# Floor-standing six-axis robot arm for polishing, 20 kg

## Who needs it and why
- Metalware shops where people press heavy workpieces against polishing wheels all shift. The work is tiring, dusty and uneven.
- The arm picks up the workpiece, strokes it across the wheel and puts it down.

## Targets
- Payload 20 kg; reach 1,672 mm from the first axis to the wrist centre.
- Load moments on axes 4, 5 and 6: 49, 49 and 23 N m.
- Ranges, axes 1 to 6: ±165°; 160° forward and 90° back; 88° up and 77° down from square; ±170°; ±125°; ±360°.
- Speeds: 180, 150, 170, 230, 225 and 225°/s.
- Repeatability ±0.1 mm.
- Mass 245 kg.
- Fixed base within 450 × 700 mm, sockets included.
- The last 400 mm behind the tool face within 135 mm high and 240 mm wide, to pass beside the wheels.

## Use
- Runs all shift in abrasive and metal dust.
- Holds its pose when power fails, and knows its position when power returns.
- Any motor can be changed with the arm standing in its cell.

## Must fit
- Tools to ISO 9409-1-50-4-M6.
- Existing floor plates: four M16 anchors on 350 × 300 mm, two 12 mm dowels.
- An existing separate control cabinet: three-phase 380 V, 5 kVA. Its two cables, for power and signals, end in 40-pole plugs of size 16 B.

## Volume and maker
- 400 a year.
- A machine builder. It has no budget for hard moulds or press tools, and assembles with a small crew, benches and one crane.

## Design

**What 20 kg at full reach asks**

The worst holding case is the arm stretched out level. The 49 N m allowance puts the load's centre 49 / (20 × 9.81) = 0.25 m from axis 5. I split the reach into a 180 mm shoulder offset, a 730 mm lower arm, and a forearm of 750 mm whose roll axis lies 135 mm above the elbow: 180 + 730 + √(750² + 135²) = 1,672 mm. The elbow is straight at 80° up, inside its 88°.

I estimate the lower arm at 40 kg, the elbow with its drives at 28, the forearm at 16 and the wrist at 4. About J2 that gives 9.81 × (40 × 0.37 + 28 × 0.73 + 16 × 1.27 + 4 × 1.54 + 20 × 1.74) ≈ 950 N m, and about J3 9.81 × (16 × 0.54 + 4 × 0.81 + 20 × 1.01) ≈ 315 N m. All-shift work means that these must lie under the continuous ratings.

A rod and crank could keep the J3 motor down in the turret. But over the elbow's 165° even the best-placed crank ends 82.5° from square, where the rod's lever has shrunk to cos 82.5°, 13% of its length, and its joints would run in dust. So I use a plain series arm, with the J2 and J3 motors on their own axes. Each motor bolts to one end of a cast barrel and its cycloidal reducer to the other, so no belt or open gear lies between them.

J2 gets a 3 kW motor and 161:1. At 80% efficiency that is 9.55 × 161 × 0.8 = 1,230 N m, and the reducer's own 1,078 governs. J3 gets 1.5 kW and 121:1: 462 N m from the motor, 412 from the reducer. Full speed asks 25 × 161 = 4,025 rpm and 28.3 × 121 = 3,430 rpm of motors that run to 5,000.

**A first axis with a hole through it**

J1 turns ±165°. A motor on its axis would push the cables outside, into a dusty loop. I keep the centre open instead: a hollow reducer of 36.75:1, with a steel sleeve of 60 mm bore for the harness. The motor stands 112 mm behind the axis and drives through 26 and 86 teeth of module 2. The total is 121.6:1, so 9.55 × 121.6 × 0.8 = 929 N m against the 900 I rate it at. With about 160 kg m² stretched out, 900 N m reaches 180°/s in 0.56 s, the motor's own rotor not counted.

The reducer's bearing pair is also the main bearing. J2's peak of 2,695 N m and the arm's weight 180 mm ahead of the axis tip it with about 2.9 kN m. With the arm turned toward a corner of the foot, where the anchors stand 461 mm apart, that is up to 6.3 kN on one anchor. The supplier must confirm the bearing for this moment.

The harness twists singly between the sleeve's foot and a tie high in the turret, 165° over 430 mm. That is near what an encoder cable bears, and the reason for a tall bracket. J2 and J3 have no hole for cables, so the bundle loops past J2, climbs inside the lower arm and crosses the elbow in a conduit.

**Holding the wrist slim**

A J6 motor on the wrist body would lengthen the hand past J5, where every gram counts most. Both wrist motors, 400 W each, therefore lie in the fork. J5 takes a belt and a 100:1 strain wave unit. J6 takes a belt, a cross shaft through the wrist's trunnion, a pair of mitre gears and a second unit of the same size. The price is coupling: J6 must be corrected whenever J5 moves.

The unit is 93 mm across and rated at 52 N m. The next size, 107 mm, would just fit the height limit but use up nearly all of it and add weight at the longest lever. I keep the small one, but its thin margin stays open. To bring 1.25 kg m² to 225°/s in 0.5 s takes 1.25 × 3.93 / 0.5 = 10 N m, so 61 with the load and the wrist's own weight, under the peak of 107. The controller keeps to that time, yet each such start takes the unit 17% over its rating.

J4 is a hollow 80:1 unit behind a 24:30 belt, which gives 1.27 × 100 × 0.7 = 89 N m; I rate it at 85. The wrist's wires pass along its centre in a sleeve that turns with the forearm, clear of the fast drive tube.

**Iron in the middle, aluminium at both ends**

At 400 a year, without hard moulds, the shaped pieces are sand castings with cores. They get 1.2° of draft and 3 mm of stock on machined faces. Turntable, turret and lower arm are ductile iron, because they carry bending and many threads. At its waist the lower arm is a closed box of about 124 × 91 mm with 7 mm walls, and J2's peak stresses it to 2,695,000 / 95,400 = 28 MPa. Strength isn't the question; in aluminium the same box would bend 2.4 times as far.

The base is A356, brought to T6, and weighs 17.4 kg. In grey iron it would weigh 46.5 and put the robot 23 kg over its target. It gives way about 110 / 72 = 1.5 times as far as iron would, which may cost some repeatability. Nine M12 screws clamp it to the reducer with about 40 kN each. They stand on washers, because their bare heads would press the aluminium with 40,000 / 111 = 360 MPa; the washers bring that down to 129. The friction holds 9 × 40,000 × 0.15 × 0.071 = 3,800 N m against J1's peak of 2,400, and the tipping moment adds at most 9 kN to one screw. The anchors need washers too, and have seats 32 mm across for them.

At J1's peak the stop pin presses on the base's lug with 2,400 / 0.152 = 15.8 kN, 22 mm above the lug's root: 15,800 × 22 / 9,200 = 38 MPa. In a crash the pin bends at about 4.4 times that, which asks some 165 MPa of an alloy that breaks at about 230. A crash at full speed must therefore be tried.

From the elbow housing on, the castings are A356. The forearm neck is 90 mm across with a 7 mm wall, and even J3's whole peak of 1,029 N m gives only 29 MPa there. Cast covers are A356 with walls of about 4 mm, on rubber gaskets squeezed from 1 to 0.8 mm. Flat covers and brackets are laser-cut steel; shafts and flanges are turned.

Reducers, motors, belts, bearings, seals and connectors are bought. Every motor has a brake and a multi-turn encoder. Two lithium cells on the battery lid keep the turn counts, each plugged into its own socket, so one can be changed while the other holds.

J1 to J3 have hard stops beyond their ranges: rubber buffers on J2, sleeved steel pins on J1 and J3. The pins must be quenched and tempered to bear the drives' peak torque: J1's is bent with 15,800 × 28 / 1,530 = 290 MPa, J3's with 12,000 × 34 / 750 = 540. In a crash at full speed they should bend and be replaced, but whether J3's aluminium seats outlast them must be worked out.

**Building and reaching it again**

The J1 reducer, gears and motor are built onto the turntable, the turret is lowered over them, and the whole is set on the base. The lower arm follows, then the elbow from its own bench. The tested harness is drawn in while the elbow's back is open; its glands and clamps are split and close round it. The forearm comes last, as a finished unit with four plugs under the rear cover, so it can come off again without disturbing the arm's harness.

J2 to J6 motors lie under covers. The J1 motor comes out through a hatch in the turret's back, whose opening is 136 mm wide for a 130 mm motor.

**Against the brief**

- Reach: met. Payload: met by the drives on estimated masses, with J2 at about 950 of 1,078 N m and J3 at 315 of 412; the bearings of J1 and of J4, which forearm and load tip with about 250 N m, are still to be confirmed.
- Wrist moments: met on J4 (85 N m) and J6 (52 N m). J5 isn't shown: it has 52 for 49, and the wrist's own 4 kg at about 50 mm, a guess, takes 2 of the 3 left. This is the weakest rating. The buyer must name the pressing force, which adds to it, and the supplier work out the unit's life in all-shift use; if the force is too high or the life too short, J5 needs the 107 mm unit.
- Ranges: met as axis travel, with the life of the twisted cables to be tested; J1's turn 165 / 0.43 = 384° a metre and J4's 170 / 0.59 = 288, which their maker must confirm. J2's stops stand at 166° forward and 94° back, 6° and 4° beyond what is asked. But on a flat floor the wrist fork, 59 mm in radius, touches down by 113° even with the forearm at its full 88° up, and the elbow's barrel, 103 mm in radius, would by 126°; the rest needs a raised mounting, which must be put to the buyer. With J2 far forward the wrist can also strike the turret or base, so the controller, still set to 160°, must bar those poses and all that meet the floor. On a flat floor it must stop J2 at 110° forward, where the wrist centre can still be held 530 − 250 + 125 − 281 = 124 mm up, and the fork 65.
- Speeds: within the motors' 5,000 rpm, but to be tested under load. Lifting the stretched arm at full speed takes 950 × 2.62 / 0.8 = 3.1 kW from J2's 3 kW motor, so its torque curve and duty must be checked at 4,025 rpm, and a stronger motor fitted if they fall short.
- Repeatability: to be tested. There is no encoder on the output side, and the aluminium base may cost some of it.
- Mass: not shown yet. The links add up to about 239 kg, which leaves 6 for cables and grease, and for castings that come out heavier than drawn. The first set must be weighed, and its walls thinned if it is over; base and turret with their drives make up 151 kg of it. The aluminium base decides this: with 6.46 dm³ it saves 6.46 × (7.2 − 2.7) = 29 kg against grey iron, which would bring the links to 268, 9% over.
- Base: met, 400 mm wide and 597 mm long over sockets and rating plate.
- Wrist: met, 119 mm high and 212 mm wide.
- Dust: to be tested. Drives and connectors are covered, but the lower arm's cable way is open and the floor plate has no gasket. The first needs a cover and the second a seal before release.
- Power failure: met. The J2 brake holds 18 × 161 = 2,900 N m against 950, J3's 18 × 121 = 2,180 against 315, and J4 to J6 hold 150 N m or more; the cells keep the turn counts.
- Motor change: to be tried. The arm must be propped first, because each brake leaves with its motor. A prop must therefore come with the robot, but isn't in the model yet: a steel tube of 48 × 3.2 mm with a screw foot, and a saddle that is strapped under the forearm's neck, 370 mm ahead of J3 and 1,350 mm above the floor. With the lower arm upright and the forearm level, J2 and J3 each bear at most 315 N m, so the prop carries 315 / 0.37 = 850 N. Such a tube bears over 50 kN, but the whole prop has still to be tested under its load. If J2 or J3 fails in another pose, a sling from a crane or fork-lift must hold the arm instead, against up to 950 N m about J2. Neither keeps the wrist from turning, so tool and workpiece must come off before the motor of J4, J5 or J6 does. J4's motor comes out with its bulkhead, and J1's has 3 mm free on each side.
- Supply: to be tested. The motors' ratings add up to 8.7 kW, so 5 kVA relies on them not all working hard at once. The draw of the hardest cycle must be worked out, and the controller must cap it.
- Tool flange, anchor pattern and plug size: met. Where the floor plates' dowels stand, how the cabinet's plugs are wired, and whether its drives suit these motors and encoders, must still be checked.

design.py (build123d, millimetres) builds the pieces and their assembly, and ends with product, the parts list, where each made piece names the folder of its shop programs. Its other words: bodies: what moves as one, the first standing still; joins: how the copies of a body hold; joints: a tree, each at 0 in the pose drawn; couples: gears, screws, belts and cables; order: each copy with the way it comes from, and how far; show: about six seconds of the product at work; stands: false if it is held, hung or bolted down; mounted: what a wall, door or bench holds; yearly: how many are made in a year; spec: the ratings, loads, sizes and flows of such a product; drives: what moves each axis; tools: tool points with their payload; unit: two parts of one bought reducer or screw; harnesses: wires and cables with their ends, holds and runs, cut to length. Part 1 of 5:

FILE: design.py
"""Six-axis industrial robot for 20 kg at 1,672 mm. The arm works toward -x, and its lower arm stands on the +y side."""
import math
from dataclasses import dataclass
from functools import cache
from itertools import accumulate

from build123d import *


# ---------------------------------------------------------------- Axes
SHOULDER_AHEAD, SHOULDER_HIGH = 180, 530
ARM_LENGTH = 730
ROLL_OFFSET = 135
FOREARM_LENGTH = 750
HAND_LENGTH = 110
ARM_LEAN, FOREARM_RISE = 31.5, 22

SHOULDER = Pos(-SHOULDER_AHEAD, 0, SHOULDER_HIGH)
ARM = SHOULDER * Rot(0, ARM_LEAN, 0)
ELBOW = ARM * Pos(0, 0, ARM_LENGTH) * Rot(0, FOREARM_RISE - ARM_LEAN, 0)
WRIST = ELBOW * Pos(-FOREARM_LENGTH, 0, ROLL_OFFSET)

# ---------------------------------------------------------------- Common sizes
X, Y, Z = Vector(1, 0, 0), Vector(0, 1, 0), Vector(0, 0, 1)
CENTRE = [(0, 0)]
UPRIGHT = (Align.CENTER, Align.CENTER, Align.MIN)
DRAFT = math.tan(math.radians(1.2))
STOCK = 3  # on every machined face of a casting
COVER_WALL = 4
GASKET, GASKET_GAP = 1, 0.8  # free and squeezed
CORD, CORD_GROOVE, CORD_DEPTH = 2, 2.7, 1.6  # O-rings
FINE_CORD, FINE_GROOVE, FINE_DEPTH = 1, 1.5, 0.75  # the O-rings between the faces of the wrist
PITCH = {3: 0.5, 4: 0.7, 5: 0.8, 6: 1, 8: 1.25, 10: 1.5, 12: 1.75, 14: 2, 20: 1.5, 32: 1.5}  # M20 and M32 to EN 60423, for glands
CLEARANCE = {3: 3.4, 4: 4.5, 5: 5.5, 6: 6.6, 8: 9, 10: 11, 12: 13.5, 14: 15.5}
HEAD = {3: (5.5, 2.5), 4: (7, 3), 5: (8.5, 4), 6: (10, 5), 8: (13, 6), 10: (16, 8), 12: (18, 10), 14: (21, 12)}  # ISO 4762: across, key
DRILL_POINT = 0.3  # of the diameter
EDGE_BREAK = 0.5  # on the cut edges of the large castings that a hand meets
SLOT_TRAVEL, SLOT_PLAY, SLOT_LEAD = 1, 0.02, 0.5  # a dowel's room along and across its slot, and the slot's lead-in


# ---------------------------------------------------------------- Patterns and outlines
def polar(radius, angle, centre=(0, 0)):
    return centre[0] + radius * math.cos(math.radians(angle)), centre[1] + radius * math.sin(math.radians(angle))


def ring(count, circle, start=0, centre=(0, 0)):
    return [polar(circle / 2, start + 360 * k / count, centre) for k in range(count)]


def grid(wide, high, centre=(0, 0)):
    return [(centre[0] + i * wide / 2, centre[1] + j * high / 2) for i, j in ((-1, -1), (1, -1), (1, 1), (-1, 1))]


def at_x(x, spots):
    return [Vector(x, u, v) for u, v in spots]


def at_y(y, spots):
    return [Vector(u, y, v) for u, v in spots]


def at_z(z, spots):
    return [Vector(u, v, z) for u, v in spots]


def corners(*points):
    """An outline is a list of circles (u, v, radius) that a band runs round anticlockwise; hollow corners have a negative radius. This one is a polygon with rounded corners."""
    circles = []
    for before, (u, v, radius), after in zip(points[-1:] + points[:-1], points, points[1:] + points[:1]):
        a, b = (Vector(p[0] - u, p[1] - v).normalized() for p in (before, after))
        centre = Vector(u, v) + (a + b) * (radius / abs(a.cross(b).Z))
        circles.append((centre.X, centre.Y, math.copysign(radius, b.cross(a).Z)))
    return circles


def oblong(u0, u1, v0, v1, radius):
    return corners((u0, v0, radius), (u1, v0, radius), (u1, v1, radius), (u0, v1, radius))


def around(spots, radius):
    return [(u, v, radius) for u, v in spots]


def inset(outline, by):
    return [(u, v, radius - by) for u, v, radius in outline]


def shifted(outline, du, dv):
    return [(u + du, v + dv, *rest) for u, v, *rest in outline]


def arcs(outline):
    """For each circle of an outline: where the band meets it, the middle of its arc, and where the band leaves."""
    leaves = [math.degrees(math.atan2(b[1] - a[1], b[0] - a[0]) + math.asin((a[2] - b[2]) / math.dist(a[:2], b[:2]))) - 90 for a, b in zip(outline, outline[1:] + outline[:1])]
    found = []
    for (u, v, radius), start, end in zip(outline, leaves[-1:] + leaves[:-1], leaves):
        sweep_angle = (end - start) % 360 if radius >= 0 else -((start - end) % 360)
        found.append([polar(radius, start + sweep_angle * share, (u, v)) for share in (0, 0.5, 1)])
    return found


def band(outline, at=at_z, level=0):
    if len(outline) == 1:
        a, b, c, d = at(level, ring(4, 2 * outline[0][2], 0, outline[0][:2]))
        return Wire.make_circle(outline[0][2], Plane((a + c) / 2, a - c, (a - c).cross(b - d)))
    bends, edges = [at(level, arc) for arc in arcs(outline)], []
    for bend, following in zip(bends, bends[1:] + bends[:1]):
        if (bend[0] - bend[2]).length > 1e-6:
            edges.append(Edge.make_three_point_arc(*bend))
        edges.append(Edge.make_line(bend[2], following[0]))
    return Wire(edges)


# ---------------------------------------------------------------- Bodies
def prism(outline, at, start, end):
    return Solid.extrude(Face(band(outline, at, start)), at(end - start, CENTRE)[0])


def lofted(at, sections, rounds=()):
    """A body through sections (level, outline); rounds (level, radius) round the edges at those levels."""
    body, axis = Solid.make_loft([band(outline, at, level) for level, outline in sections], ruled=True), at(1, CENTRE)[0]
    for level, radius in rounds:
        if radius:
            body = body.fillet(radius, [e for e in body.edges() if all(abs((e @ t).dot(axis) - level) < 1e-3 for t in (0, 0.5, 1))])
    return body


def mound(outline, at, foot, top, edge=0, slope=DRAFT):
    """A drafted boss with a rounded top edge."""
    return lofted(at, [(foot, outline), (top, inset(outline, abs(top - foot) * slope))], [(top, edge)])


def parted(outline, at, low, high, edge=0):
    """A body that is drafted both ways from the parting at level 0."""
    return lofted(at, [(low, inset(outline, -low * DRAFT)), (0, outline), (high, inset(outline, high * DRAFT))], [(low, edge), (high, edge)])


def spun(profile, axis=Z, origin=(0, 0, 0)):
    """A body of revolution from points (radius, height)."""
    section = Face(Wire.make_polygon([(radius, 0, height) for radius, height in profile]))
    return Solid.revolve(section, 360, Axis.Z).moved(Plane(origin, z_dir=axis).location)


def blend(part, body, radius):
    """Adds a body to the part, with a fillet where they meet."""
    add(body)
    fillet(part.new_edges, radius)


@dataclass
class Turned:
    """A turned shape along z. Outside and inside are steps (diameter, up to z) from start; outer corners are chamfered, but not at grooves."""
    start: float
    outside: list
    inside: list = ()
    edge: float = 0.5

    def side(self, steps, way):
        points, z = [], self.start
        grooves = [n for n in range(1, len(steps) - 1) if steps[n - 1][0] == steps[n + 1][0] > steps[n][0] and way > 0]
        for k, (d, end) in enumerate(steps):
            r = d / 2
            rise = [way * (d - steps[n][0]) / 2 if 0 <= n < len(steps) else math.inf for n in (k - 1, k + 1)]
            first, last = (self.edge * (step >= self.edge + 0.2 and n not in grooves) for step, n in zip(rise, (k - 1, k + 1)))
            points += [(r - way * first, z), (r, z + first), (r, end - last), (r - way * last, end)]
            z = end
        return list(dict.fromkeys(points))

    @property
    def end(self):
        return self.outside[-1][1]

    @property
    def outer(self):
        return self.side(self.outside, 1)

    @property
    def inner(self):
        return self.side(self.inside, -1) if self.inside else [(0, self.start), (0, self.end)]


def turn(shape, mode=Mode.ADD):
    with BuildSketch(Plane.XZ) as section:
        Polygon(*shape.outer, *shape.inner[::-1], align=None)
    revolve(section.sketch, Axis.Z, mode=mode)


def tube(outside, bore, start, end, edge=0):
    return Turned(start, [(outside, end)], [(bore, end)], edge)


@dataclass
class Flat:
    """A flat piece on z = 0: its outline, round holes (u, v, radius), other openings, and round lugs that stand into them."""
    thick: float
    outline: list
    holes: list = ()
    openings: list = ()
    lugs: list = ()

    def sketch(self):
        with BuildSketch() as blank:
            add(Face(band(self.outline)))
            for opening in self.openings:
                add(Face(band(opening)), mode=Mode.SUBTRACT)
            for circles, mode in ((self.lugs, Mode.ADD), (self.holes, Mode.SUBTRACT)):
                for u, v, radius in circles:
                    with Locations((u, v)):
                        Circle(radius, mode=mode)
        return blank.sketch


def plate(flat):
    extrude(flat.sketch(), flat.thick, dir=Z)


@dataclass
class Strip:
    """A bent strip: its middle runs through corners (x, z), with an inner radius of one thickness. Holes are (leg, along it from its first corner, y, radius)."""
    thick: float
    wide: float
    path: list
    holes: list


def fold(strip):
    points = at_y(0, strip.path)
    with BuildLine() as middle:
        FilletPolyline(*points, radius=1.5 * strip.thick)
    with BuildSketch(Plane(points[0], x_dir=Y, z_dir=points[1] - points[0])) as section:
        Rectangle(strip.wide, strip.thick)
    sweep(section.sketch, middle.wire())
    for leg, along, y, radius in strip.holes:
        way = (points[leg + 1] - points[leg]).normalized()
        machine(Bored([points[leg] + way * along + Y * y], way.cross(Y), 2 * radius, strip.thick, above=strip.thick))


def passing(spots, size):
    return around(spots, CLEARANCE[size] / 2)


# ---------------------------------------------------------------- Machined features: each stands at points on a face that looks along "out"
@dataclass
class Faced:
    """A flat face, d across, which may leave a spigot standing; high is its height, if its top is faced too."""
    points: list
    out: Vector
    d: float
    spigot: float = 0
    high: float = 0
    above: float = 14

    def profile(self):
        r = self.spigot / 2
        inner = [(0, self.above), (0, self.high), (r - 0.5, self.high), (r, self.high - 0.5)] if self.high else [(r, self.above)]
        return [(r, 0), (self.d / 2, 0), (self.d / 2, self.above), *inner]


@dataclass
class Bored:
    """A flat-bottomed bore with a lead-in chamfer."""
    points: list
    out: Vector
    d: float
    depth: float
    lead: float = 0
    above: float = 0

    def profile(self):
        r = self.d / 2
        return list(dict.fromkeys([(0, -self.depth), (r, -self.depth), (r, -self.lead if self.lead else self.above), (r + self.lead, self.above), (0, self.above)]))


@dataclass
class Drilled:
    points: list
    out: Vector
    d: float
    depth: float
    above: float = 0

    def profile(self):
        return [(0, -self.depth - DRILL_POINT * self.d), (self.d / 2, -self.depth), (self.d / 2, self.above), (0, self.above)]


@dataclass
class Reamed:
    """An H7 hole, drilled 0.2 under and 2 deeper."""
    points: list
    out: Vector
    d: float
    depth: float
    above: float = 0

    @property
    def core(self):
        return Drilled(self.points, self.out, self.d - 0.2, self.depth + 2)

    def profile(self):
        return [*self.core.profile()[:2], (self.core.d / 2, -self.depth), (self.d / 2, -self.depth), (self.d / 2, self.above), (0, self.above)]


class Tapped(Reamed):
    """A metric thread, drilled two pitches deeper."""

    @property
    def core(self):
        return Drilled(self.points, self.out, round(self.d - PITCH[self.d] + 0.01, 1), self.depth + 2 * PITCH[self.d], self.above)


@dataclass
class Broken:
    """A broken round edge: of a boss (side 1), or at the mouth of a bore (side -1)."""
    points: list
    out: Vector
    d: float
    side: int = 1

    def profile(self):
        r, step = self.d / 2, self.side * EDGE_BREAK
        return [(r - 2 * step, EDGE_BREAK), (r + step, -2 * EDGE_BREAK), (r + step, EDGE_BREAK)]


@dataclass
class DowelSlot:
    """A slot that points at the pilot or first dowel of its joint, so that the dowel in it only clocks the piece."""
    point: Vector
    out: Vector
    toward: Vector
    d: float
    depth: float

    @property
    def place(self):
        return seat(self.point, self.out, self.toward - self.point)

    @property
    def outline(self):
        return around(ring(2, SLOT_TRAVEL), (self.d + SLOT_PLAY) / 2)


def dowel_slots(*features):
    for slot in features:
        sections = [(-slot.depth, slot.outline), (-SLOT_LEAD, slot.outline), (0, inset(slot.outline, -SLOT_LEAD))]
        add(slot.place * lofted(at_z, sections), mode=Mode.SUBTRACT, clean=False)


def border(part, faced):
    """The outer edge of the face that a facing cut leaves."""
    level = [face for face in part.faces().filter_by(GeomType.PLANE) if face.normal_at() == faced.out and abs((face.center() - faced.points[0]).dot(faced.out)) < 1e-3]
    return max(level, key=lambda face: face.area).outer_wire()


def break_edges(builder, *features):
    chamfer([edge for faced in features for edge in border(builder.part, faced).edges()], EDGE_BREAK)


def machine(*features):
    for feature in features:
        add([spun(feature.profile(), feature.out, point) for point in feature.points], mode=Mode.SUBTRACT, clean=False)


def threads(*features):
    return [{"male": False, "d": f.d, "pitch": PITCH[f.d], "from": list(p), "to": list(p - f.out * f.depth)} for f in features if isinstance(f, Tapped) for p in f.points]


def male(size, long):
    return [{"male": True, "d": size, "pitch": PITCH[size], "from": [0, 0, 0], "to": [0, 0, -long]}]


def seat(point, out, across=None):
    """The place of a piece whose z looks along out and whose x lies along across."""
    return Plane(point, x_dir=across, z_dir=out).location


def seats(points, out, frame=Location()):
    return [frame * seat(point, out) for point in points]


# ---------------------------------------------------------------- Faces of the bought drives
BIG_FRAME, BIG_PILOT, BIG_SHAFT, BIG_BOLTS = 130, 110, 22, ring(4, 145, 45)  # servo flange 130
SMALL_FRAME, SMALL_PILOT, SMALL_SHAFT, SMALL_BOLTS = 60, 50, 14, ring(4, 70, 45)  # servo flange 60


@dataclass
class Reducer:
    """Sizes of a reducer: the case's flange and pilot, the output and how far its face stands from the flange's seat, both bolt rings, and the dowel that clocks the output."""
    flange: float
    thick: float
    pilot: float
    output: float
    stand: float
    case_bolts: list
    case_size: int
    output_bolts: list
    output_size: int
    bore: float = 0
    back: float = 0
    dowel: tuple = ()
    dowel_size: tuple = (8, 20)

    def dowel_hole(self, points, out):
        d, long = self.dowel_size
        return Reamed(points, out, d, long / 2 + 0.5)

    def dowel_slot(self, hub, at=at_y, out=-Y):
        d, long = self.dowel_size
        return DowelSlot(hub + at(0, [self.dowel])[0], out, hub, d, long / 2 + 0.5)


# The hole rings are evenly spaced and near the catalogues'; the supplier's drawing decides them
J1_UNIT = Reducer(250, 20, 210, 176, 46, ring(14, 233, 20), 10, ring(9, 142, 20), 12, 71, 20, (75, 0))
J2_UNIT = Reducer(244, 22, 208, 170, 48, ring(12, 226, 15), 10, ring(12, 130, 15), 12, 62, 36, (52, 0))
J3_UNIT = Reducer(190, 16, 160, 134, 32, ring(16, 175, 9), 8, ring(6, 84), 14, 47, 30, (0, 48))
J4_UNIT = Reducer(142, 14, 142, 110, 34, ring(12, 130, 15), 5, ring(8, 90, 22.5), 6, 28)
WRIST_UNIT = Reducer(93, 10, 72, 56, 28, ring(8, 82, 22.5), 5, ring(8, 44, 22.5), 5, dowel=(-22, 0), dowel_size=(4, 12))
PLAY, WIDE_PLAY = 0.04, 0.2  # off every pilot and sliding shaft; off the wide pilots that a dowel clocks
SEAT_PLAY = 0.12  # on the two seats of the bought J1 reducer, which are too wide for the boring head and are circled out
TIGHT = 0.01  # on the ground m5 seat of a pressed bearing
MOTOR_CORD, CARRIER_CORD, J3_CARRIER_CORD = BIG_PILOT, 78, 55  # inside the O-rings that lie between faces
MOTOR_REBATE, FACE_GROOVE = MOTOR_CORD + 2 * CORD_GROOVE, 3
ZERO_PIN = 6  # a pin through a reamed hole in each of two links sets the zero of J1, J2 or J3


def cord_groove(point, out, cord):
    return Faced([point - out * CORD_DEPTH], out, cord + CORD + FACE_GROOVE, cord + CORD - FACE_GROOVE, above=CORD_DEPTH)


def fine_groove(point, out, cord):
    return Faced([point - out * FINE_DEPTH], out, cord + 2 * FINE_GROOVE, cord, above=FINE_DEPTH)


# ---------------------------------------------------------------- Base
FOOT, FOOT_HIGH = 400, 27
DRUM_R, DRUM_HIGH, DRUM_WALL = 195, 160, 8
GUSSET = [(186, FOOT_HIGH - 1), (128, 64), (103, 143)]  # the hollow edge of the side walls
GUSSET_IN, GUSSET_OUT, RIB_SPAN = 181, 197, 200
DECK_UNDER, DECK_CEILING, DECK_WEB, DECK_SEAT, DECK_TOP = 55, 62, 76, 80, 84
DECK_RIBS, DECK_RIB, DECK_RIB_LOW, DECK_RING = 12, 9, 16, 100  # count, thickness, lower edge, and the inner radius of the ring wall that joins them
J1_STOP_R, LUG_WIDE, LUG_IN, LUG_TOP, LUG_PLINTH = 152, 32, 133, 122, 84  # the stop pin meets the base's lug at 166.5 degrees
SUMP, SUMP_DEEP, SUMP_CORD = (96, 116), 12, 122  # a ring channel that gathers the grease under the carrier, and the O-ring round it
DRAIN_AT, DRAIN_FACE = (12, 65), FOOT / 2 - 3
J1_ZERO_ANGLE, J1_ZERO_R, J1_ZERO_POST = 48, 206, 148
J1_ZERO = polar(J1_ZERO_R, J1_ZERO_ANGLE)
DUCT_FACE, DUCT_WIDE, DUCT_HIGH = 207, 166, 137
FLOOR_RECESS, FLOOR_SUNK = 380, 7
FLOOR_BOLTS = ring(4, 350, 45)
ANCHORS = grid(350, 300)
RATING_AT, RATING_FACE, RATING_BOLTS = (30, 24), -201, grid(25, 24)
BOX_MIDDLE = (0, 70)
BOX_BOLTS = grid(138, 106, BOX_MIDDLE)
INLET, INLET_D, INLET_BOLTS = (0, 37), 42, ring(2, 58)  # the motor plugs pass it beside the bundle
BOARD_AT, BOARD_SIZE, BOARD_BOLTS = (-38, 89), (62, 42), grid(54, 34)  # its cell sockets lie just inside the battery window
EARTH_AT = (-52, 38)
BASE = {
    "holding holes": Tapped(at_z(DECK_WEB, ring(6, 290, 36)), Z, 8, 17),  # hold the casting on the mill, and are then plugged
    "sole": Faced(at_z(0, CENTRE), -Z, 600),
    "floor recess": Bored(at_z(0, CENTRE), -Z, FLOOR_RECESS, FLOOR_SUNK),
    "floor threads": Tapped(at_z(FLOOR_SUNK, FLOOR_BOLTS), -Z, 5, 12),
    "bolt face": Faced(at_z(DECK_UNDER, CENTRE), -Z, 188, above=8),
    "rim": Faced(at_z(DRUM_HIGH, CENTRE), Z, 420),
    "deck": Faced(at_z(DECK_TOP, CENTRE), Z, 220),
    "reducer seat": Bored(at_z(DECK_TOP, CENTRE), Z, J1_UNIT.output + SEAT_PLAY, DECK_TOP - DECK_SEAT, 0.8),
    "collar seat": Bored(at_z(DECK_SEAT, CENTRE), Z, 76, 4),
    "cord rebate": Bored(at_z(DECK_SEAT, CENTRE), Z, CARRIER_CORD + 2 * CORD, CORD_DEPTH),
    "sleeve bore": Bored(at_z(DECK_SEAT - 4, CENTRE), Z, 68, DECK_SEAT - DECK_UNDER - 3, 0.5),
    "carrier holes": Drilled(at_z(DECK_SEAT, J1_UNIT.output_bolts), Z, CLEARANCE[12], DECK_SEAT - DECK_UNDER + 1),
    "carrier dowel hole": J1_UNIT.dowel_hole(at_z(DECK_SEAT, [J1_UNIT.dowel]), Z),
    "sump": Faced(at_z(DECK_SEAT - SUMP_DEEP, CENTRE), Z, SUMP[1], SUMP[0], above=SUMP_DEEP),
    "sump groove": cord_groove(Z * DECK_SEAT, Z, SUMP_CORD),
    "drain seat": Bored(at_y(DRAIN_FACE + STOCK, [DRAIN_AT]), Y, 22, STOCK),
    "drain thread": Tapped(at_y(DRAIN_FACE, [DRAIN_AT]), Y, 14, 16),
    "drain": Drilled(at_y(DRAIN_FACE, [DRAIN_AT]), Y, 12, DRAIN_FACE - SUMP[0] / 2 - 4),
    "zero hole": Reamed(at_z(J1_ZERO_POST, [J1_ZERO]), Z, ZERO_PIN, 12),
    "anchor seats": Bored(at_z(FOOT_HIGH, ANCHORS), Z, 32, 2, above=1),
    "anchor holes": Drilled(at_z(FOOT_HIGH, ANCHORS), Z, 18, FOOT_HIGH + 1),
    "dowel holes": Reamed(at_z(0, [(-150, -165), (150, 165)]), -Z, 12, 16),
    "duct face": Faced(at_x(DUCT_FACE, [BOX_MIDDLE]), X, 260),
    "box threads": Tapped(at_x(DUCT_FACE, BOX_BOLTS), X, 6, 13),
    "inlet": Bored(at_x(DUCT_FACE, [INLET]), X, INLET_D, 27, 1),
    "inlet threads": Tapped(at_x(DUCT_FACE, shifted(INLET_BOLTS, *INLET)), X, 5, 13),
    "board threads": Tapped(at_x(DUCT_FACE, shifted(BOARD_BOLTS, *BOARD_AT)), X, 3, 10),
    "earth thread": Tapped(at_x(DUCT_FACE, [EARTH_AT]), X, 5, 12),
    "rating face": Faced(at_x(RATING_FACE, [RATING_AT]), -X, 90),
    "rating threads": Tapped(at_x(RATING_FACE, shifted(RATING_BOLTS, *RATING_AT)), -X, 3, 9),
    "rim edge": Broken(at_z(DRUM_HIGH, CENTRE), Z, 2 * (DRUM_R - (DRUM_HIGH + STOCK) * DRAFT)),
    "recess edge": Broken(at_z(0, CENTRE), -Z, FLOOR_RECESS, -1),
}


@cache
def base_body():
    half, top, inner = FOOT / 2, DRUM_HIGH + STOCK, DRUM_R - DRUM_WALL
    with BuildPart() as drum:
        add(mound(around(CENTRE, DRUM_R), at_z, -STOCK, top))
        blend(drum, [lofted(at_z, [(FOOT_HIGH - 2, around(grid(28, 4, foot), 4)), (94, around(grid(4, 1, tip), 4))]) for foot, tip in zip(grid(358, RIB_SPAN), grid(316, RIB_SPAN))], 4)
    with BuildPart() as body:
        with BuildSketch(Plane.XZ):
            with BuildLine():
                ThreePointArc(*GUSSET)
                Polyline(GUSSET[2], (0, GUSSET[2][1]))
                Polyline(GUSSET[0], (0, GUSSET[0][1]))
                mirror(about=Plane.YZ)
            make_face()
        extrude(amount=half, both=True)
        add(mound(oblong(-half, half, GUSSET_IN, GUSSET_OUT, 5), at_z, FOOT_HIGH - 2, top), mode=Mode.INTERSECT)
        fillet(body.edges().filter_by(lambda e: e.length > 100 and e.center().Z > FOOT_HIGH), 3)
        add(mound(oblong(-50, 50, GUSSET_IN - 3, half - 0.8, 6), at_z, FOOT_HIGH - 2, GUSSET[2][1] - 4, 2))
        add(mound(oblong(-92, 92, 165, GUSSET_IN + 6, 5), at_z, FOOT_HIGH - 2, GUSSET[2][1]))
        mirror(about=Plane.XZ)
        add(mound(oblong(-half, half, -half, half, 14), at_z, -STOCK, FOOT_HIGH, 3))
        add(drum.part)
        add(mound(oblong(150, DUCT_FACE + STOCK + 2, -DUCT_WIDE / 2 - 3, DUCT_WIDE / 2 + 3, 5), at_z, -STOCK, DUCT_HIGH + 1))
        add(mound(oblong(RATING_FACE - STOCK, -170, RATING_AT[0] - 22, RATING_AT[0] + 22, 3), at_z, -STOCK, 2 * RATING_AT[1] - 2))
        add(mound(around([J1_ZERO, polar(DRUM_R - 5, J1_ZERO_ANGLE)], 12), at_z, FOOT_HIGH - 2, J1_ZERO_POST, 2))
        well = [(0, DECK_TOP + STOCK), (96, DECK_TOP + STOCK), (104, DECK_WEB), (inner - 10, DECK_WEB), (inner - 5, DECK_WEB + 5), (inner - 2, top), (0, top)]
        add(spun(well), mode=Mode.SUBTRACT)
        add(mound(oblong(LUG_IN - 14, inner - 3, -LUG_WIDE, LUG_WIDE, 8), at_z, DECK_WEB - 1, LUG_PLINTH, 3))
        add(mound(oblong(LUG_IN, DRUM_R, -LUG_WIDE / 2, LUG_WIDE / 2, 5), at_z, LUG_PLINTH - 1, LUG_TOP, 2))
    return body.part


@cache
def base_room():
    """The cable room under the ribbed deck; the ring wall is open toward the inlet"""
    inner, under, outer = DRUM_R - DRUM_WALL, DECK_UNDER - STOCK, DECK_RING + DECK_RIB + 3
    with BuildPart() as room:
        add(spun([(0, -STOCK), (inner, -STOCK), (inner - 2, DECK_CEILING - 6), (inner - 8, DECK_CEILING), (outer + 6, DECK_CEILING), (outer, DECK_CEILING - 6), (outer, DECK_RIB_LOW), (DECK_RING, DECK_RIB_LOW),
                  (DECK_RING, under), (31, under), (31, DECK_TOP + STOCK), (0, DECK_TOP + STOCK)]))
        add(prism(oblong(-INLET_D / 2, INLET_D / 2, 0, under - 2, 10), at_x, DECK_RING - 10, outer + 10))
        with PolarLocations(0, DECK_RIBS, 180 / DECK_RIBS):
            add(prism(oblong(DECK_RING + 2, inner + 3, DECK_RIB_LOW, DECK_WEB, 0), at_y, -DECK_RIB / 2, DECK_RIB / 2), mode=Mode.SUBTRACT)
        add(prism(around([DRAIN_AT], 12), at_y, DECK_RING, inner + 3), mode=Mode.SUBTRACT)
        add([prism([boss], at_z, FLOOR_SUNK - STOCK, 70) for boss in around(ring(4, 358, 45), 12)], mode=Mode.SUBTRACT)
    return room.part


def make_base():
    with BuildPart() as base:
        add(base_body())
        add(base_room(), mode=Mode.SUBTRACT)
        machine(*BASE.values())
        break_edges(base, BASE["sole"], BASE["duct face"], BASE["rating face"])
    return base.part


# ---------------------------------------------------------------- Connector box, with its tower
BOX_FRONT, BOX_BACK, BOX_SIDE, BOX_WALL = DUCT_FACE + GASKET_GAP, 329, DUCT_WIDE / 2, 6
TOWER_FRONT, TOWER_SIDE, TOWER_TOP = 250, 66, 206
LID_AT, LID_BOLTS, LID_FACE = (257, 82), grid(70, 58), -BOX_SIDE - 1
PANEL_BOLTS = grid(144, 52, BOX_MIDDLE)
BUFFER_BOLTS, J1_STOP_HIGH, STOP_FACE_LOW = ring(2, 44), 180, 146
BOX_EARTH_AT, BOX_EARTH_FACE = (68, BOX_MIDDLE[1]), BOX_BACK - 14
BOX = {
    "front": Faced(at_x(BOX_FRONT, [BOX_MIDDLE]), -X, 260),
    "stop threads": Tapped(at_x(TOWER_FRONT, shifted(BUFFER_BOLTS, 0, J1_STOP_HIGH)), -X, 8, 16),
    "holes": Drilled(at_x(BOX_FRONT, BOX_BOLTS), -X, CLEARANCE[6], 12),
    "back": Faced(at_x(BOX_BACK, [BOX_MIDDLE]), X, 260),
    "panel threads": Tapped(at_x(BOX_BACK, PANEL_BOLTS), X, 5, 14),
    "earth seat": Bored(at_x(BOX_EARTH_FACE + STOCK, [BOX_EARTH_AT]), X, 16, STOCK, above=1),  # masked, and left bare
    "earth thread": Tapped(at_x(BOX_EARTH_FACE, [BOX_EARTH_AT]), X, 5, 12),
    "lid face": Faced(at_y(LID_FACE, [LID_AT]), -Y, 140),
    "lid threads": Tapped(at_y(LID_FACE, shifted(LID_BOLTS, *LID_AT)), -Y, 4, 10),
}
BOX_LUG = 10
LID_WINDOW = around(shifted([(-28, -14), (-19, -23), (19, -23), (28, -14), (28, 14), (19, 23), (-19, 23), (-28, 14)], *LID_AT), 8)


@cache
def box_body():
    with BuildPart() as body:
        add(parted(oblong(BOX_FRONT - 30, BOX_BACK + 30, 2, DUCT_HIGH + 1, 10), at_y, -BOX_SIDE, BOX_SIDE, 6))
        add(parted(oblong(BOX_FRONT - STOCK - 1, BOX_BACK + STOCK + 1, -20, 160, 5), at_y, -90, 90), mode=Mode.INTERSECT)
        blend(body, parted(oblong(TOWER_FRONT - STOCK, BOX_BACK - 5, 100, TOWER_TOP, 7), at_y, -TOWER_SIDE, TOWER_SIDE, 4), 4)
        add(mound(around(shifted(LID_BOLTS, *LID_AT), 9), at_y, 1 - BOX_SIDE, LID_FACE - STOCK))
    return body.part


@cache
def box_room():
    with BuildPart() as room:
        add(prism(oblong(BOX_WALL - BOX_SIDE, BOX_SIDE - BOX_WALL, 8, DUCT_HIGH - BOX_WALL, 6), at_x, BOX_FRONT - 10, BOX_BACK + 10))
        add(parted(oblong(TOWER_FRONT + 5, BOX_BACK - 11, 100, TOWER_TOP - 6, 6), at_y, BOX_WALL - TOWER_SIDE, TOWER_SIDE - BOX_WALL, 3))
        add([prism([lug], at_x, TOWER_FRONT, TOWER_FRONT + 12) for lug in around(shifted(BUFFER_BOLTS, 0, J1_STOP_HIGH), 8)], mode=Mode.SUBTRACT)
        add(prism(LID_WINDOW, at_y, LID_FACE - STOCK, 0))
        add([prism([lug], at_x, BOX_FRONT - 10, BOX_FRONT + BOX_LUG) for lug in around(grid(146, 114, BOX_MIDDLE), 13)], mode=Mode.SUBTRACT)
        add([prism([lug], at_x, BOX_BACK - 20, BOX_BACK + 10) for lug in around(PANEL_BOLTS, 8)], mode=Mode.SUBTRACT)
        add(prism(around([BOX_EARTH_AT, (BOX_SIDE, BOX_EARTH_AT[1])], 7), at_x, BOX_EARTH_FACE - 19, BOX_EARTH_FACE + STOCK), mode=Mode.SUBTRACT)
    return room.part


def make_connector_box():
    with BuildPart() as box:
        add(box_body())
        add(box_room(), mode=Mode.SUBTRACT)
        add(prism(oblong(-90, 90, STOP_FACE_LOW, 220, 0), at_x, TOWER_FRONT - 5, TOWER_FRONT), mode=Mode.SUBTRACT)
        machine(*BOX.values())
    return box.part


# ---------------------------------------------------------------- Turntable: the gear case of J1, of which only the rim shows
TABLE_R, TABLE_UNDER, TABLE_TOP, TABLE_PILOT = 220, 163, 171, 392
TABLE_BOLTS = ring(12, 412)
TABLE_DOWEL = polar(206, 105)
TABLE_WEB_UNDER, TABLE_WEB_TOP, TABLE_RIBS, TABLE_RIB, TABLE_RIB_END = 166, 180, 12, 10, 179
J1_PIN_AT, J1_PIN_D, J1_PIN_HEAD, J1_PIN_SUNK, PIN_BOSS_UNDER = (-J1_STOP_R, 0), 40, 46, 5, 134
KEEPER_AT = (-J1_STOP_R, -31)  # a screw and a wide washer keep the stop pin down
TABLE_FLAT = TABLE_R - 1  # at the rear, where the casting is gated
HUB_R, HUB_FACE = 129, DECK_SEAT + J1_UNIT.stand
GEAR_MODULE, WHEEL_TEETH, PINION_TEETH = 2, 86, 26
J1_MOTOR_ANGLE = 7
J1_MOTOR_AT, J1_MOTOR_FACE = polar(GEAR_MODULE * (WHEEL_TEETH + PINION_TEETH) / 2, J1_MOTOR_ANGLE), 198
GEAR_ROOF, PINION_FLOOR = 177, 150.5  # two of the case threads end under the pinion's floor
J1_SEAL_D, J1_SEAL_WIDE = 85, 8
CENTRE_BEARING, CENTRE_BEARING_AT, END_FLOAT = (80, 100, 10), 175, 0.2  # the centre gear runs in one of these here, and in one in its reducer
CENTRE_SHOULDER = CENTRE_BEARING_AT + CENTRE_BEARING[2] + END_FLOAT
NIPPLE_AT = (35, -72)  # it points at the turret's side window; the grease goes down through the reducer and out at the base's drain
BRACKET_BOLTS = ring(2, 36, 90, (-62, 0))
TURNTABLE = {
    "holding holes": Tapped(at_z(TABLE_WEB_TOP, ring(4, 320, 45)), Z, 8, 17),  # plugged like those of the base
    "hub face": Faced(at_z(HUB_FACE, CENTRE), -Z, 280),
    "reducer seat": Bored(at_z(HUB_FACE, CENTRE), -Z, J1_UNIT.pilot + SEAT_PLAY, J1_UNIT.back + 1, 1),
    "bearing seat": Bored(at_z(GEAR_ROOF, CENTRE), -Z, CENTRE_BEARING[1], CENTRE_SHOULDER - GEAR_ROOF, 0.8),
    "bearing relief": Bored(at_z(CENTRE_SHOULDER, CENTRE), -Z, CENTRE_BEARING[1] - 6, 1),
    "case threads": Tapped(at_z(HUB_FACE, J1_UNIT.case_bolts), -Z, 10, 17),
    "bolt face": Faced(at_z(TABLE_UNDER, CENTRE), -Z, 500, 360),
    "top": Faced(at_z(J1_MOTOR_FACE, CENTRE), Z, 420),
    "turret face": Faced(at_z(TABLE_TOP, CENTRE), Z, 500, TABLE_PILOT - WIDE_PLAY),
    "turret holes": Drilled(at_z(TABLE_TOP, TABLE_BOLTS), Z, CLEARANCE[10], 9),
    "dowel hole": Reamed(at_z(TABLE_TOP, [TABLE_DOWEL]), Z, 8, 9),
    "cord rebate": Bored(at_z(J1_MOTOR_FACE, [J1_MOTOR_AT]), Z, MOTOR_REBATE, CORD_DEPTH),
    "motor seat": Bored(at_z(J1_MOTOR_FACE - CORD_DEPTH, [J1_MOTOR_AT]), Z, BIG_PILOT, 6 - CORD_DEPTH, 0.5),
    "pinion room": Bored(at_z(J1_MOTOR_FACE - 6, [J1_MOTOR_AT]), Z, 60, J1_MOTOR_FACE - 6 - PINION_FLOOR),
    "motor threads": Tapped(at_z(J1_MOTOR_FACE, shifted(BIG_BOLTS, *J1_MOTOR_AT)), Z, 8, 15),
    "seal seat": Bored(at_z(J1_MOTOR_FACE, CENTRE), Z, J1_SEAL_D, J1_SEAL_WIDE, 1),
    "sleeve way": Bored(at_z(J1_MOTOR_FACE - J1_SEAL_WIDE, CENTRE), Z, 72, 12),
    "bracket threads": Tapped(at_z(J1_MOTOR_FACE, BRACKET_BOLTS), Z, 6, 12),
    "grease inlet": Tapped(at_z(J1_MOTOR_FACE, [NIPPLE_AT]), Z, 6, J1_MOTOR_FACE - GEAR_ROOF + 2),
    "keeper face": Bored(at_z(TABLE_WEB_TOP + STOCK, [KEEPER_AT]), Z, 28, STOCK, above=1),
    "keeper thread": Tapped(at_z(TABLE_WEB_TOP, [KEEPER_AT]), Z, 8, 17),
    "pin head seat": Bored(at_z(TABLE_WEB_TOP, [J1_PIN_AT]), Z, J1_PIN_HEAD + 1, J1_PIN_SUNK, above=STOCK + 1),
    "pin seat": Bored(at_z(TABLE_WEB_TOP - J1_PIN_SUNK, [J1_PIN_AT]), Z, J1_PIN_D, TABLE_WEB_TOP - PIN_BOSS_UNDER - J1_PIN_SUNK + 2, 0.8),
    "zero hole": Reamed(at_z(TABLE_TOP, [J1_ZERO]), Z, ZERO_PIN, 9),
}


@cache
def turntable_body():
    under, top, rim = TABLE_UNDER - STOCK, J1_MOTOR_FACE + STOCK, TABLE_TOP + STOCK
    with BuildPart() as body:
        add(spun([(0, HUB_FACE - STOCK), (HUB_R - 1, HUB_FACE - STOCK), (HUB_R, under + 1), (HUB_R + 5, TABLE_WEB_UNDER), (186, TABLE_WEB_UNDER), (194, under), (TABLE_R - 0.15, under),
                  (TABLE_R, under + 7), (TABLE_R - 0.15, rim), (193, rim), (186, TABLE_WEB_TOP), (105, TABLE_WEB_TOP), (98, GEAR_ROOF + 8), (0, GEAR_ROOF + 8)]))
        rib = lofted(at_z, [(z, oblong(HUB_R - 10, end, -half, half, 3)) for z, end, half in ((PIN_BOSS_UNDER + 1, HUB_R + 12, TABLE_RIB / 2 - 1), (under + 7, TABLE_RIB_END, TABLE_RIB / 2))])
        with PolarLocations(0, TABLE_RIBS):
            add(rib)
        add(mound([(*J1_PIN_AT, TABLE_RIB_END - J1_STOP_R), (*KEEPER_AT, 11), *around([(5 - HUB_R, -36), (5 - HUB_R, 36), (KEEPER_AT[0], -KEEPER_AT[1])], 11)], at_z, under + 7, PIN_BOSS_UNDER, 2))
        add(mound(around([KEEPER_AT], 13), at_z, rim, TABLE_WEB_TOP + STOCK))
        add(mound(around([J1_MOTOR_AT], 39), at_z, under + 7, PINION_FLOOR - 8, 5))
        add(mound(around([J1_MOTOR_AT], 64), at_z, rim - 1, top))
        add([mound([boss], at_z, rim - 1, top) for boss in around(shifted(BIG_BOLTS, *J1_MOTOR_AT), 12)])
        add(mound(around([(0, 0), polar(60, J1_MOTOR_ANGLE)], CENTRE_BEARING[1] / 2 + 10), at_z, rim, top))
        add(mound(oblong(-74, -30, -30, 30, 10), at_z, rim, top))
        add(mound(around([(0, 0), NIPPLE_AT], 11), at_z, rim, top))
    return body.part


@cache
def turntable_room():
    seat_r = J1_UNIT.pilot / 2 - STOCK
    return spun([(0, HUB_FACE - STOCK), (seat_r, HUB_FACE - STOCK), (seat_r, GEAR_ROOF - 12), (92, GEAR_ROOF), (33, GEAR_ROOF), (33, J1_MOTOR_FACE + STOCK), (0, J1_MOTOR_FACE + STOCK)])


def make_turntable():
    with BuildPart() as table:
        add(turntable_body())
        add(turntable_room(), mode=Mode.SUBTRACT)
        split(bisect_by=Plane.YZ.offset(TABLE_FLAT), keep=Keep.BOTTOM)
        machine(*TURNTABLE.values())
    return table.part


# ---------------------------------------------------------------- Turret
J2_AT = (-SHOULDER_AHEAD, SHOULDER_HIGH)
DISC_R, DISC_TOP, TURRET_WALL = 220, 197, 6
COLUMN_NEAR, COLUMN_FAR, COLUMN_FRONT = -66, 100, -186
COLUMN = corners((COLUMN_FRONT, 150, 20), (240, 150, 20), (240, 319, 30), (66, 526, 60), (COLUMN_FRONT, 645, 20))
CHEST, CHEST_SIDE = corners((-173, 150, 22), (238, 150, 22), (238, 318, 22), (-173, 336, 22)), -131
CHEST_FOOT = shifted(corners((-30, -4, 0), (3, -4, 0), (3, 30, 0), (-5, 2, 16)), CHEST_SIDE, DISC_TOP)  # blends the near wall into the disc
BREAST, BREAST_SIDE = oblong(-200, -120, 150, 440, 10), -98
WAFFLE = [oblong(y0, y1, z0, z1, 6) for y0, y1 in ((-84, -48), (-36, 26), (38, 86)) for z0, z1 in ((208, 274), (296, 372))]
LEDGE = oblong(-215, -150, 274, 296, 7)
SHOULDER_R, SHOULDER_FAR, SHOULDER_RIM = 131, 104, -135
HOOD = [(0, 0, 127), (55, -122, 58), (135, -35, 52)]  # the rim of the dome, about J2
HOOD_BOLTS = [polar(121, 88), polar(121, 142), polar(121, 196), (2, -150), (142, -112), (160, 4)]
FEED_RIBS = around(HOOD_BOLTS[:3], 11.5)  # inside the hood, the three lugs that lie over the barrel run back to it and are fed from it
CROWN_LUGS, CROWN_X, CROWN_TOP, REAR_LUG = (-52, -120), 4, 140, (174, 22)  # the small lugs on top of the shoulder and behind it
J2_SEAT, MOTOR_WALL_IN, MOTOR_WALL_OUT = 72, 20, 6  # J3 has the same levels
MOTOR_PAD = oblong(-63, 63, -63, 63, 20)
SIDE_PLATE_AT, SIDE_PLATE_BOLTS, SIDE_PLATE_FACE = (45, 274), grid(98, 63), -134
EYE_AT, EYE_SEAT = (152, -42), 496
GLAND_PLATE_AT, GLAND_PLATE_FACE = (-25, 325), 103
STOP_RADIUS, STOP_Y, BUFFER_THICK = 253, 170, 15
FRONT_PAD, REAR_PAD = 68, 73  # from the middle of the lower arm
FRONT_STOP, REAR_STOP = -166, 94  # lean of the lower arm on its buffers
J2_STOPS = [Plane(SHOULDER * Rot(0, angle, 0) * seat((way * (pad + BUFFER_THICK), STOP_Y, STOP_RADIUS), -way * X, Z)) for angle, way, pad in ((FRONT_STOP, -1, FRONT_PAD), (REAR_STOP, 1, REAR_PAD))]
J2_PORTS = [at_y(0, [polar(1, angle)])[0] for angle in (168, 110)]  # grease inlet and vent; the drain is beyond the reducer, in the arm's hub
BUTTRESS, BUTTRESS_X, BUTTRESS_Z = 14, 66, 258  # one wall stands behind each stop lug, in line with the blow
J2_ZERO, J2_ZERO_R, ZERO_Y = at_y(0, [polar(1, -54)])[0], 142, 132  # the pin goes through a post into the hub's rim when the arm is upright
ZERO_POST = 10  # its radius

# The J1 motor is tilted out through a hatch in the turret's back; its x runs up the wall, its z looks outward
HATCH = seat((196, 14, 200), X, Z)
HATCH_RISE, HATCH_SLOPE, HATCH_LEAN, HATCH_WIDE, HATCH_LAND, HATCH_WALL = 162, 94, 40, 160, 12, 8
FOAM, FOAM_GAP = 3, 2  # free, and squeezed down to the cast pads under the screws
HATCH_LEGS = [Plane(HATCH), Plane(HATCH * Pos(HATCH_RISE, 0, 0) * Rot(0, HATCH_LEAN, 0))]
HATCH_BOLTS = [grid(116, 151, (78, 0)), grid(52, 151, (52, 0))]


def on(plane, spots, level=0):
    return [plane.from_local_coords((u, v, level)) for u, v in spots]


def hatch_line(out, spare=0):
    grown = out * math.tan(math.radians(HATCH_LEAN / 2))
    knee = (HATCH_RISE + grown, out)
    return [(-spare, out), knee, polar(HATCH_SLOPE + grown + spare, -HATCH_LEAN, knee)]


def hatch_slab(low, high, spare):
    """A layer between two levels over the hatch's seat, larger than the seat by spare all round."""
    half = HATCH_WIDE / 2 + spare
    section = Face(Wire.make_polygon(at_y(-half, hatch_line(low, spare) + hatch_line(high, spare)[::-1])))
    return Solid.extrude(section, Y * 2 * half)


TURRET = {
    "sole": Faced(at_z(TABLE_TOP, CENTRE), -Z, 480),
    "pilot": Bored(at_z(TABLE_TOP, CENTRE), -Z, TABLE_PILOT, 6, 1),
    "table threads": Tapped(at_z(TABLE_TOP, TABLE_BOLTS), -Z, 10, 15),
    "dowel hole": Reamed(at_z(TABLE_TOP, [TABLE_DOWEL]), -Z, 8, 13),
    "zero pin way": Drilled(at_z(TABLE_TOP, [J1_ZERO]), -Z, CLEARANCE[ZERO_PIN], DISC_TOP - TABLE_TOP + 2),
    "zero hole": Reamed([at_y(ZERO_Y, [J2_AT])[0] + J2_ZERO * (J2_ZERO_R + ZERO_POST)], J2_ZERO, ZERO_PIN, 2 * ZERO_POST + 1),
    "skirt": Bored(at_y(SHOULDER_FAR, [J2_AT]), Y, J2_UNIT.flange + 2, SHOULDER_FAR - J2_SEAT, above=1),
    "reducer seat": Bored(at_y(J2_SEAT, [J2_AT]), Y, J2_UNIT.pilot, J2_UNIT.back + 1, 1),
    "case threads": Tapped(at_y(J2_SEAT, shifted(J2_UNIT.case_bolts, *J2_AT)), Y, 10, 21),
    "motor seat": Bored(at_y(MOTOR_WALL_IN, [J2_AT]), Y, BIG_PILOT, 18, above=1),
    "motor threads": Tapped(at_y(MOTOR_WALL_IN, shifted(BIG_BOLTS, *J2_AT)), Y, 8, 20),
    "rim": Faced(at_y(SHOULDER_RIM, [(J2_AT[0] + 20, J2_AT[1] - 10)]), -Y, 364),
    "motor face": Faced(at_y(MOTOR_WALL_OUT, [J2_AT]), -Y, 166),
    "cord rebate": Bored(at_y(MOTOR_WALL_OUT, [J2_AT]), -Y, MOTOR_REBATE, CORD_DEPTH),
    "dome threads": Tapped(at_y(SHOULDER_RIM, shifted(HOOD_BOLTS, *J2_AT)), -Y, 6, 14),
    "plate face": Faced(at_y(SIDE_PLATE_FACE, shifted(ring(2, 50), *SIDE_PLATE_AT)), -Y, 130, above=5),
    "plate threads": Tapped(at_y(SIDE_PLATE_FACE, shifted(SIDE_PLATE_BOLTS, *SIDE_PLATE_AT)), -Y, 10, 15),
    "eye thread": Tapped(at_z(EYE_SEAT, [EYE_AT]), Z, 10, 20),
    "gland face": Faced(at_y(GLAND_PLATE_FACE, grid(84, 50, GLAND_PLATE_AT) + ring(2, 50, 90, GLAND_PLATE_AT)), Y, 64, above=5),
    "gland threads": Tapped(at_y(GLAND_PLATE_FACE, shifted(SIDE_PLATE_BOLTS, *GLAND_PLATE_AT)), Y, 6, 14),
    **{f"hatch threads {k}": Tapped(on(leg, bolts, FOAM_GAP), leg.z_dir, 4, 12) for k, (leg, bolts) in enumerate(zip(HATCH_LEGS, HATCH_BOLTS), 1)},
    **{f"stop threads {k}": Tapped(on(stop, BUFFER_BOLTS), stop.z_dir, 6, 13, above=1) for k, stop in enumerate(J2_STOPS, 1)},
    **{f"grease port {k}": Tapped([at_y(34, [J2_AT])[0] + out * (SHOULDER_R - 1)], out, 10, 33, above=2) for k, out in enumerate(J2_PORTS, 1)},
    "sole edge": Broken(at_z(TABLE_TOP, CENTRE), -Z, 2 * DISC_R),
    "skirt edge": Broken(at_y(SHOULDER_FAR, [J2_AT]), Y, J2_UNIT.flange + 2, -1),
}
SIDE_WINDOW, GLAND_WINDOW = (around(grid(40, 34, centre), 20) for centre in (SIDE_PLATE_AT, GLAND_PLATE_AT))

@cache
def turret_body():
    hood = inset(shifted(HOOD, *J2_AT), SHOULDER_RIM * DRAFT)
    with BuildPart() as body:
        add(parted(COLUMN, at_y, COLUMN_NEAR, COLUMN_FAR, 12))
        add(mound(CHEST, at_y, 0, CHEST_SIDE, 14))
        add(prism([(0, 0, DISC_R - 2), (-100, 0, DISC_R - 2)], at_z, 100, 700), mode=Mode.INTERSECT)
        add(parted(BREAST, at_y, BREAST_SIDE, COLUMN_FAR - 1, 5))
        add([mound(pocket, at_x, -202, COLUMN_FRONT - 1, 3, 0.1) for pocket in WAFFLE], mode=Mode.SUBTRACT)
        add(parted(LEDGE, at_y, CHEST_SIDE + 3, 112, 3))
        add(spun([(0, 150), (DISC_R, 150), (DISC_R, DISC_TOP - 8), (DISC_R - 12, DISC_TOP + 4), (0, DISC_TOP + 4)]) & parted(oblong(-240, 240, 120, DISC_TOP + 1, 8), at_y, -230, 230))
        add(parted(oblong(-400, 400, TABLE_TOP - 5.8, 800, 8), at_y, -230, 230), mode=Mode.INTERSECT)
        add(parted(around([J2_AT], SHOULDER_R), at_y, -12, SHOULDER_FAR, 2))
        add(parted(hood, at_y, SHOULDER_RIM - STOCK, MOTOR_WALL_IN - 4))
        add([mound([lug], at_y, 0, SHOULDER_RIM - STOCK) for lug in around(shifted(HOOD_BOLTS, *J2_AT), 13)])
        add([mound(around([polar(radius, angle, J2_AT)], size), at_y, 0, SHOULDER_FAR - 8, 5) for radius, angle, size in ((126, 226, 20), (92, 182, 46))])
        add(mound(around(shifted([HOOD_BOLTS[-1], REAR_LUG], *J2_AT), 10), at_y, 0, SHOULDER_RIM + 1, 2))
        add([mound(shifted(oblong(-7, 7, -7, 7, 3), J2_AT[0] + CROWN_X, y), at_z, J2_AT[1] + SHOULDER_R - 6, J2_AT[1] + CROWN_TOP, 1.5) for y in CROWN_LUGS])
        add(prism(CHEST_FOOT, at_x, -DISC_R, DISC_R) & prism(around(CENTRE, DISC_R - 18), at_z, DISC_TOP - 5, DISC_TOP + 30))
        add(mound(around(shifted(SIDE_PLATE_BOLTS, *SIDE_PLATE_AT), 21), at_y, 0, SIDE_PLATE_FACE - STOCK))
        add(mound(around(shifted(SIDE_PLATE_BOLTS, *GLAND_PLATE_AT), 11), at_y, COLUMN_FAR - 2, GLAND_PLATE_FACE + STOCK))
        add(parted(corners((70, 440, 8), (125, 432, 8), (175, 474, 12), (175, EYE_SEAT + 3, 8), (70, EYE_SEAT + 3, 8)), at_y, COLUMN_NEAR + 5, 6, 4))
        for stop in J2_STOPS:
            lug = [stop.from_local_coords((u, 0, w)) for u, w in grid(54, 10, (0, STOP_Y * DRAFT - 15))]
            lug.sort(key=lambda p: math.atan2(p.Z - stop.origin.Z + 11 * stop.z_dir.Z, p.X - stop.origin.X + 11 * stop.z_dir.X))
            add(mound([(p.X, p.Z, 10 - (COLUMN_FAR - 3) * DRAFT) for p in lug], at_y, COLUMN_FAR - 3, STOP_Y + 22, 3))
        front, rear = (stop.origin - stop.z_dir * 12 for stop in J2_STOPS)
        add(mound(around([(BUTTRESS_X, DISC_TOP - 8), (BUTTRESS_X, rear.Z)], BUTTRESS / 2), at_y, COLUMN_FAR - 3, STOP_Y + 18, 3))
        add(mound(around([(front.X, BUTTRESS_Z), (BUTTRESS_X - 2, BUTTRESS_Z)], BUTTRESS / 2), at_y, COLUMN_FAR - 3, STOP_Y + 14, 3))
        add(mound(around([(J2_AT[0] + J2_ZERO.X * J2_ZERO_R, J2_AT[1] + J2_ZERO.Z * J2_ZERO_R)], ZERO_POST), at_y, COLUMN_FAR - 3, ZERO_Y + ZERO_POST, 2))
        add(HATCH * hatch_slab(-HATCH_WALL, 1, 0.5))
        add(HATCH * hatch_slab(0, 40, 1.8).fuse(Pos(0, -10, 0) * hatch_slab(0, 40, 1.8)), mode=Mode.SUBTRACT)
        add([leg.location * prism([pad], at_z, -1, FOAM_GAP) for leg, bolts in zip(HATCH_LEGS, HATCH_BOLTS) for pad in around(bolts, 4)])
        seat_r = J2_UNIT.pilot / 2 - STOCK
        add(spun([(0, MOTOR_WALL_OUT - STOCK), (51, MOTOR_WALL_OUT - STOCK), (52, MOTOR_WALL_IN), (seat_r - 6, MOTOR_WALL_IN), (seat_r - 1, MOTOR_WALL_IN + 5), (seat_r + 1, SHOULDER_FAR + 1), (0, SHOULDER_FAR + 1)],
                 Y, SHOULDER.position), mode=Mode.SUBTRACT)
    return body.part


@cache
def turret_room():
    wall, inner = TURRET_WALL, TABLE_PILOT / 2 - STOCK
    with BuildPart() as room:
        add(parted(inset(COLUMN, wall), at_y, COLUMN_NEAR + wall, COLUMN_FAR - wall, 6))
        add(mound(inset(CHEST, wall), at_y, 0, CHEST_SIDE + wall, 8))
        add(spun([(0, 160), (inner, 160), (inner, DISC_TOP), (DISC_R - 2 - wall, DISC_TOP + 12), (DISC_R - 2 - wall, 700), (0, 700)]), mode=Mode.INTERSECT)
        add(spun([(0, 150), (inner, 150), (inner, DISC_TOP - 10), (0, DISC_TOP - 6)]))
        add(mound(inset(shifted(HOOD, *J2_AT), wall - STOCK), at_y, MOTOR_WALL_OUT + 2, SHOULDER_RIM + 10, 4))
        add(prism(inset(shifted(HOOD, *J2_AT), 11), at_y, SHOULDER_RIM - STOCK, SHOULDER_RIM + 12))
        add(prism(SIDE_WINDOW, at_y, SIDE_PLATE_FACE - STOCK, -100))
        add(prism(GLAND_WINDOW, at_y, 80, GLAND_PLATE_FACE + STOCK))
        add(prism(around([J2_AT], 125), at_y, MOTOR_WALL_OUT + 2, SHOULDER_FAR), mode=Mode.SUBTRACT)
        add(prism(around([J2_AT], SHOULDER_R), at_y, J2_SEAT - 8, SHOULDER_FAR), mode=Mode.SUBTRACT)
        add(prism(shifted(MOTOR_PAD, *J2_AT), at_y, MOTOR_WALL_OUT - STOCK, MOTOR_WALL_IN), mode=Mode.SUBTRACT)
        add([prism([lug], at_y, SHOULDER_RIM - 5, SHOULDER_RIM + 22) for lug in around(shifted(HOOD_BOLTS, *J2_AT), 9)], mode=Mode.SUBTRACT)
        add([mound([rib], at_y, MOTOR_WALL_OUT + 3, SHOULDER_RIM + 21) for rib in shifted(FEED_RIBS, *J2_AT)], mode=Mode.SUBTRACT)
        add([prism([lug], at_y, CHEST_SIDE, SIDE_PLATE_FACE + 24) for lug in around(shifted(SIDE_PLATE_BOLTS, *SIDE_PLATE_AT), 10)], mode=Mode.SUBTRACT)
        add(HATCH * hatch_slab(-HATCH_WALL, 40, 9), mode=Mode.SUBTRACT)
        add(HATCH * hatch_slab(-HATCH_WALL - 2, 0, -HATCH_LAND))
    return room.part


def make_turret():
    with BuildPart() as turret:
        add(turret_body())
        add(turret_room(), mode=Mode.SUBTRACT)
        add(prism(oblong(EYE_AT[0] - 20, EYE_AT[0] + 60, EYE_SEAT, EYE_SEAT + 30, 10), at_y, COLUMN_NEAR, EYE_AT[1] + 16), mode=Mode.SUBTRACT)
        machine(*TURRET.values())
        break_edges(turret, TURRET["plate face"], TURRET["gland face"])
    return turret.part


# ---------------------------------------------------------------- Shoulder dome, about J2
DOME_RIM, DOME_STEP, DOME_END, DOME_LUG = SHOULDER_RIM - GASKET_GAP, -208, -251, 8
DOME_TERRACE = shifted([[0.74 * size for size in circle] for circle in HOOD], 12, -8)
SHOULDER_DOME = {
    "rim": Faced(at_y(DOME_RIM, CENTRE), Y, 440),
    "holes": Drilled(at_y(DOME_RIM, HOOD_BOLTS), Y, CLEARANCE[6], DOME_LUG + 1),
    "screw seats": Bored(at_y(DOME_RIM - DOME_LUG - 2, HOOD_BOLTS), -Y, 13, 2, above=1),
}


def shoulder_dome_form(wall):
    foot = DOME_RIM + STOCK
    with BuildPart() as form:
        add(lofted(at_y, [(foot, inset(HOOD, wall)), (DOME_RIM - 22, inset(HOOD, wall + 3)), (DOME_STEP + wall, inset(DOME_TERRACE, wall * 0.55))], [(DOME_STEP + wall, 16 - wall), (DOME_RIM - 22, 24 - wall)]))
        add(lofted(at_y, [(foot - 12, around(ring(4, 60, 40), 88 - wall)), (DOME_END + wall, around(ring(4, 70, 40), 50 - wall))], [(DOME_END + wall, 18 - wall)]))
    return form.part


@cache
def shoulder_dome_body():
    with BuildPart() as body:
        add(shoulder_dome_form(0))
        add([mound([lug], at_y, DOME_RIM + STOCK, DOME_RIM - DOME_LUG - 2) for lug in around(HOOD_BOLTS, 10)])
        add([mound([flute], at_y, DOME_STEP, DOME_RIM - DOME_LUG - 2) for flute in around(HOOD_BOLTS, 12)], mode=Mode.SUBTRACT)
    return body.part


@cache
def shoulder_dome_room():
    return shoulder_dome_form(COVER_WALL).cut(*(prism([post], at_y, DOME_END, DOME_RIM + 5) for post in around(HOOD_BOLTS, 15.5)))


def make_shoulder_dome():
    with BuildPart() as dome:
        add(shoulder_dome_body())
        add(shoulder_dome_room(), mode=Mode.SUBTRACT)
        machine(*SHOULDER_DOME.values())
    return dome.part


# ---------------------------------------------------------------- Lower arm, from J2 up along z
ARM_WALL = 7
ARM_ROWS = [(35, 91, 123, 152), (65, 86, 125, 192), (100, 80, 135, 220), (145, 73, 151, 235), (195, 68, 161, 245), (255, 65, 165, 252), (325, 63, 166, 255), (400, 62, 165, 256),
            (470, 61, 161, 256), (525, 60, 151, 255), (570, 59, 138, 250), (612, 58, 123, 228), (660, 59, 111, 198), (715, 63, 107, 160)]  # z, half width, inner and outer y
J2_FACE, J3_FACE = J2_SEAT + J2_UNIT.stand, J2_SEAT + J3_UNIT.stand
HUB_PLATE, HUB_COVER_SEAT, HUB_SPIGOT = 16, 150, 4
J3_AT = (0, ARM_LENGTH)
LOW_HUB_R, HIGH_HUB_R = 100, 69
LOW_COVER_BOLTS, HIGH_COVER_BOLTS = ring(6, 166), ring(4, 120)
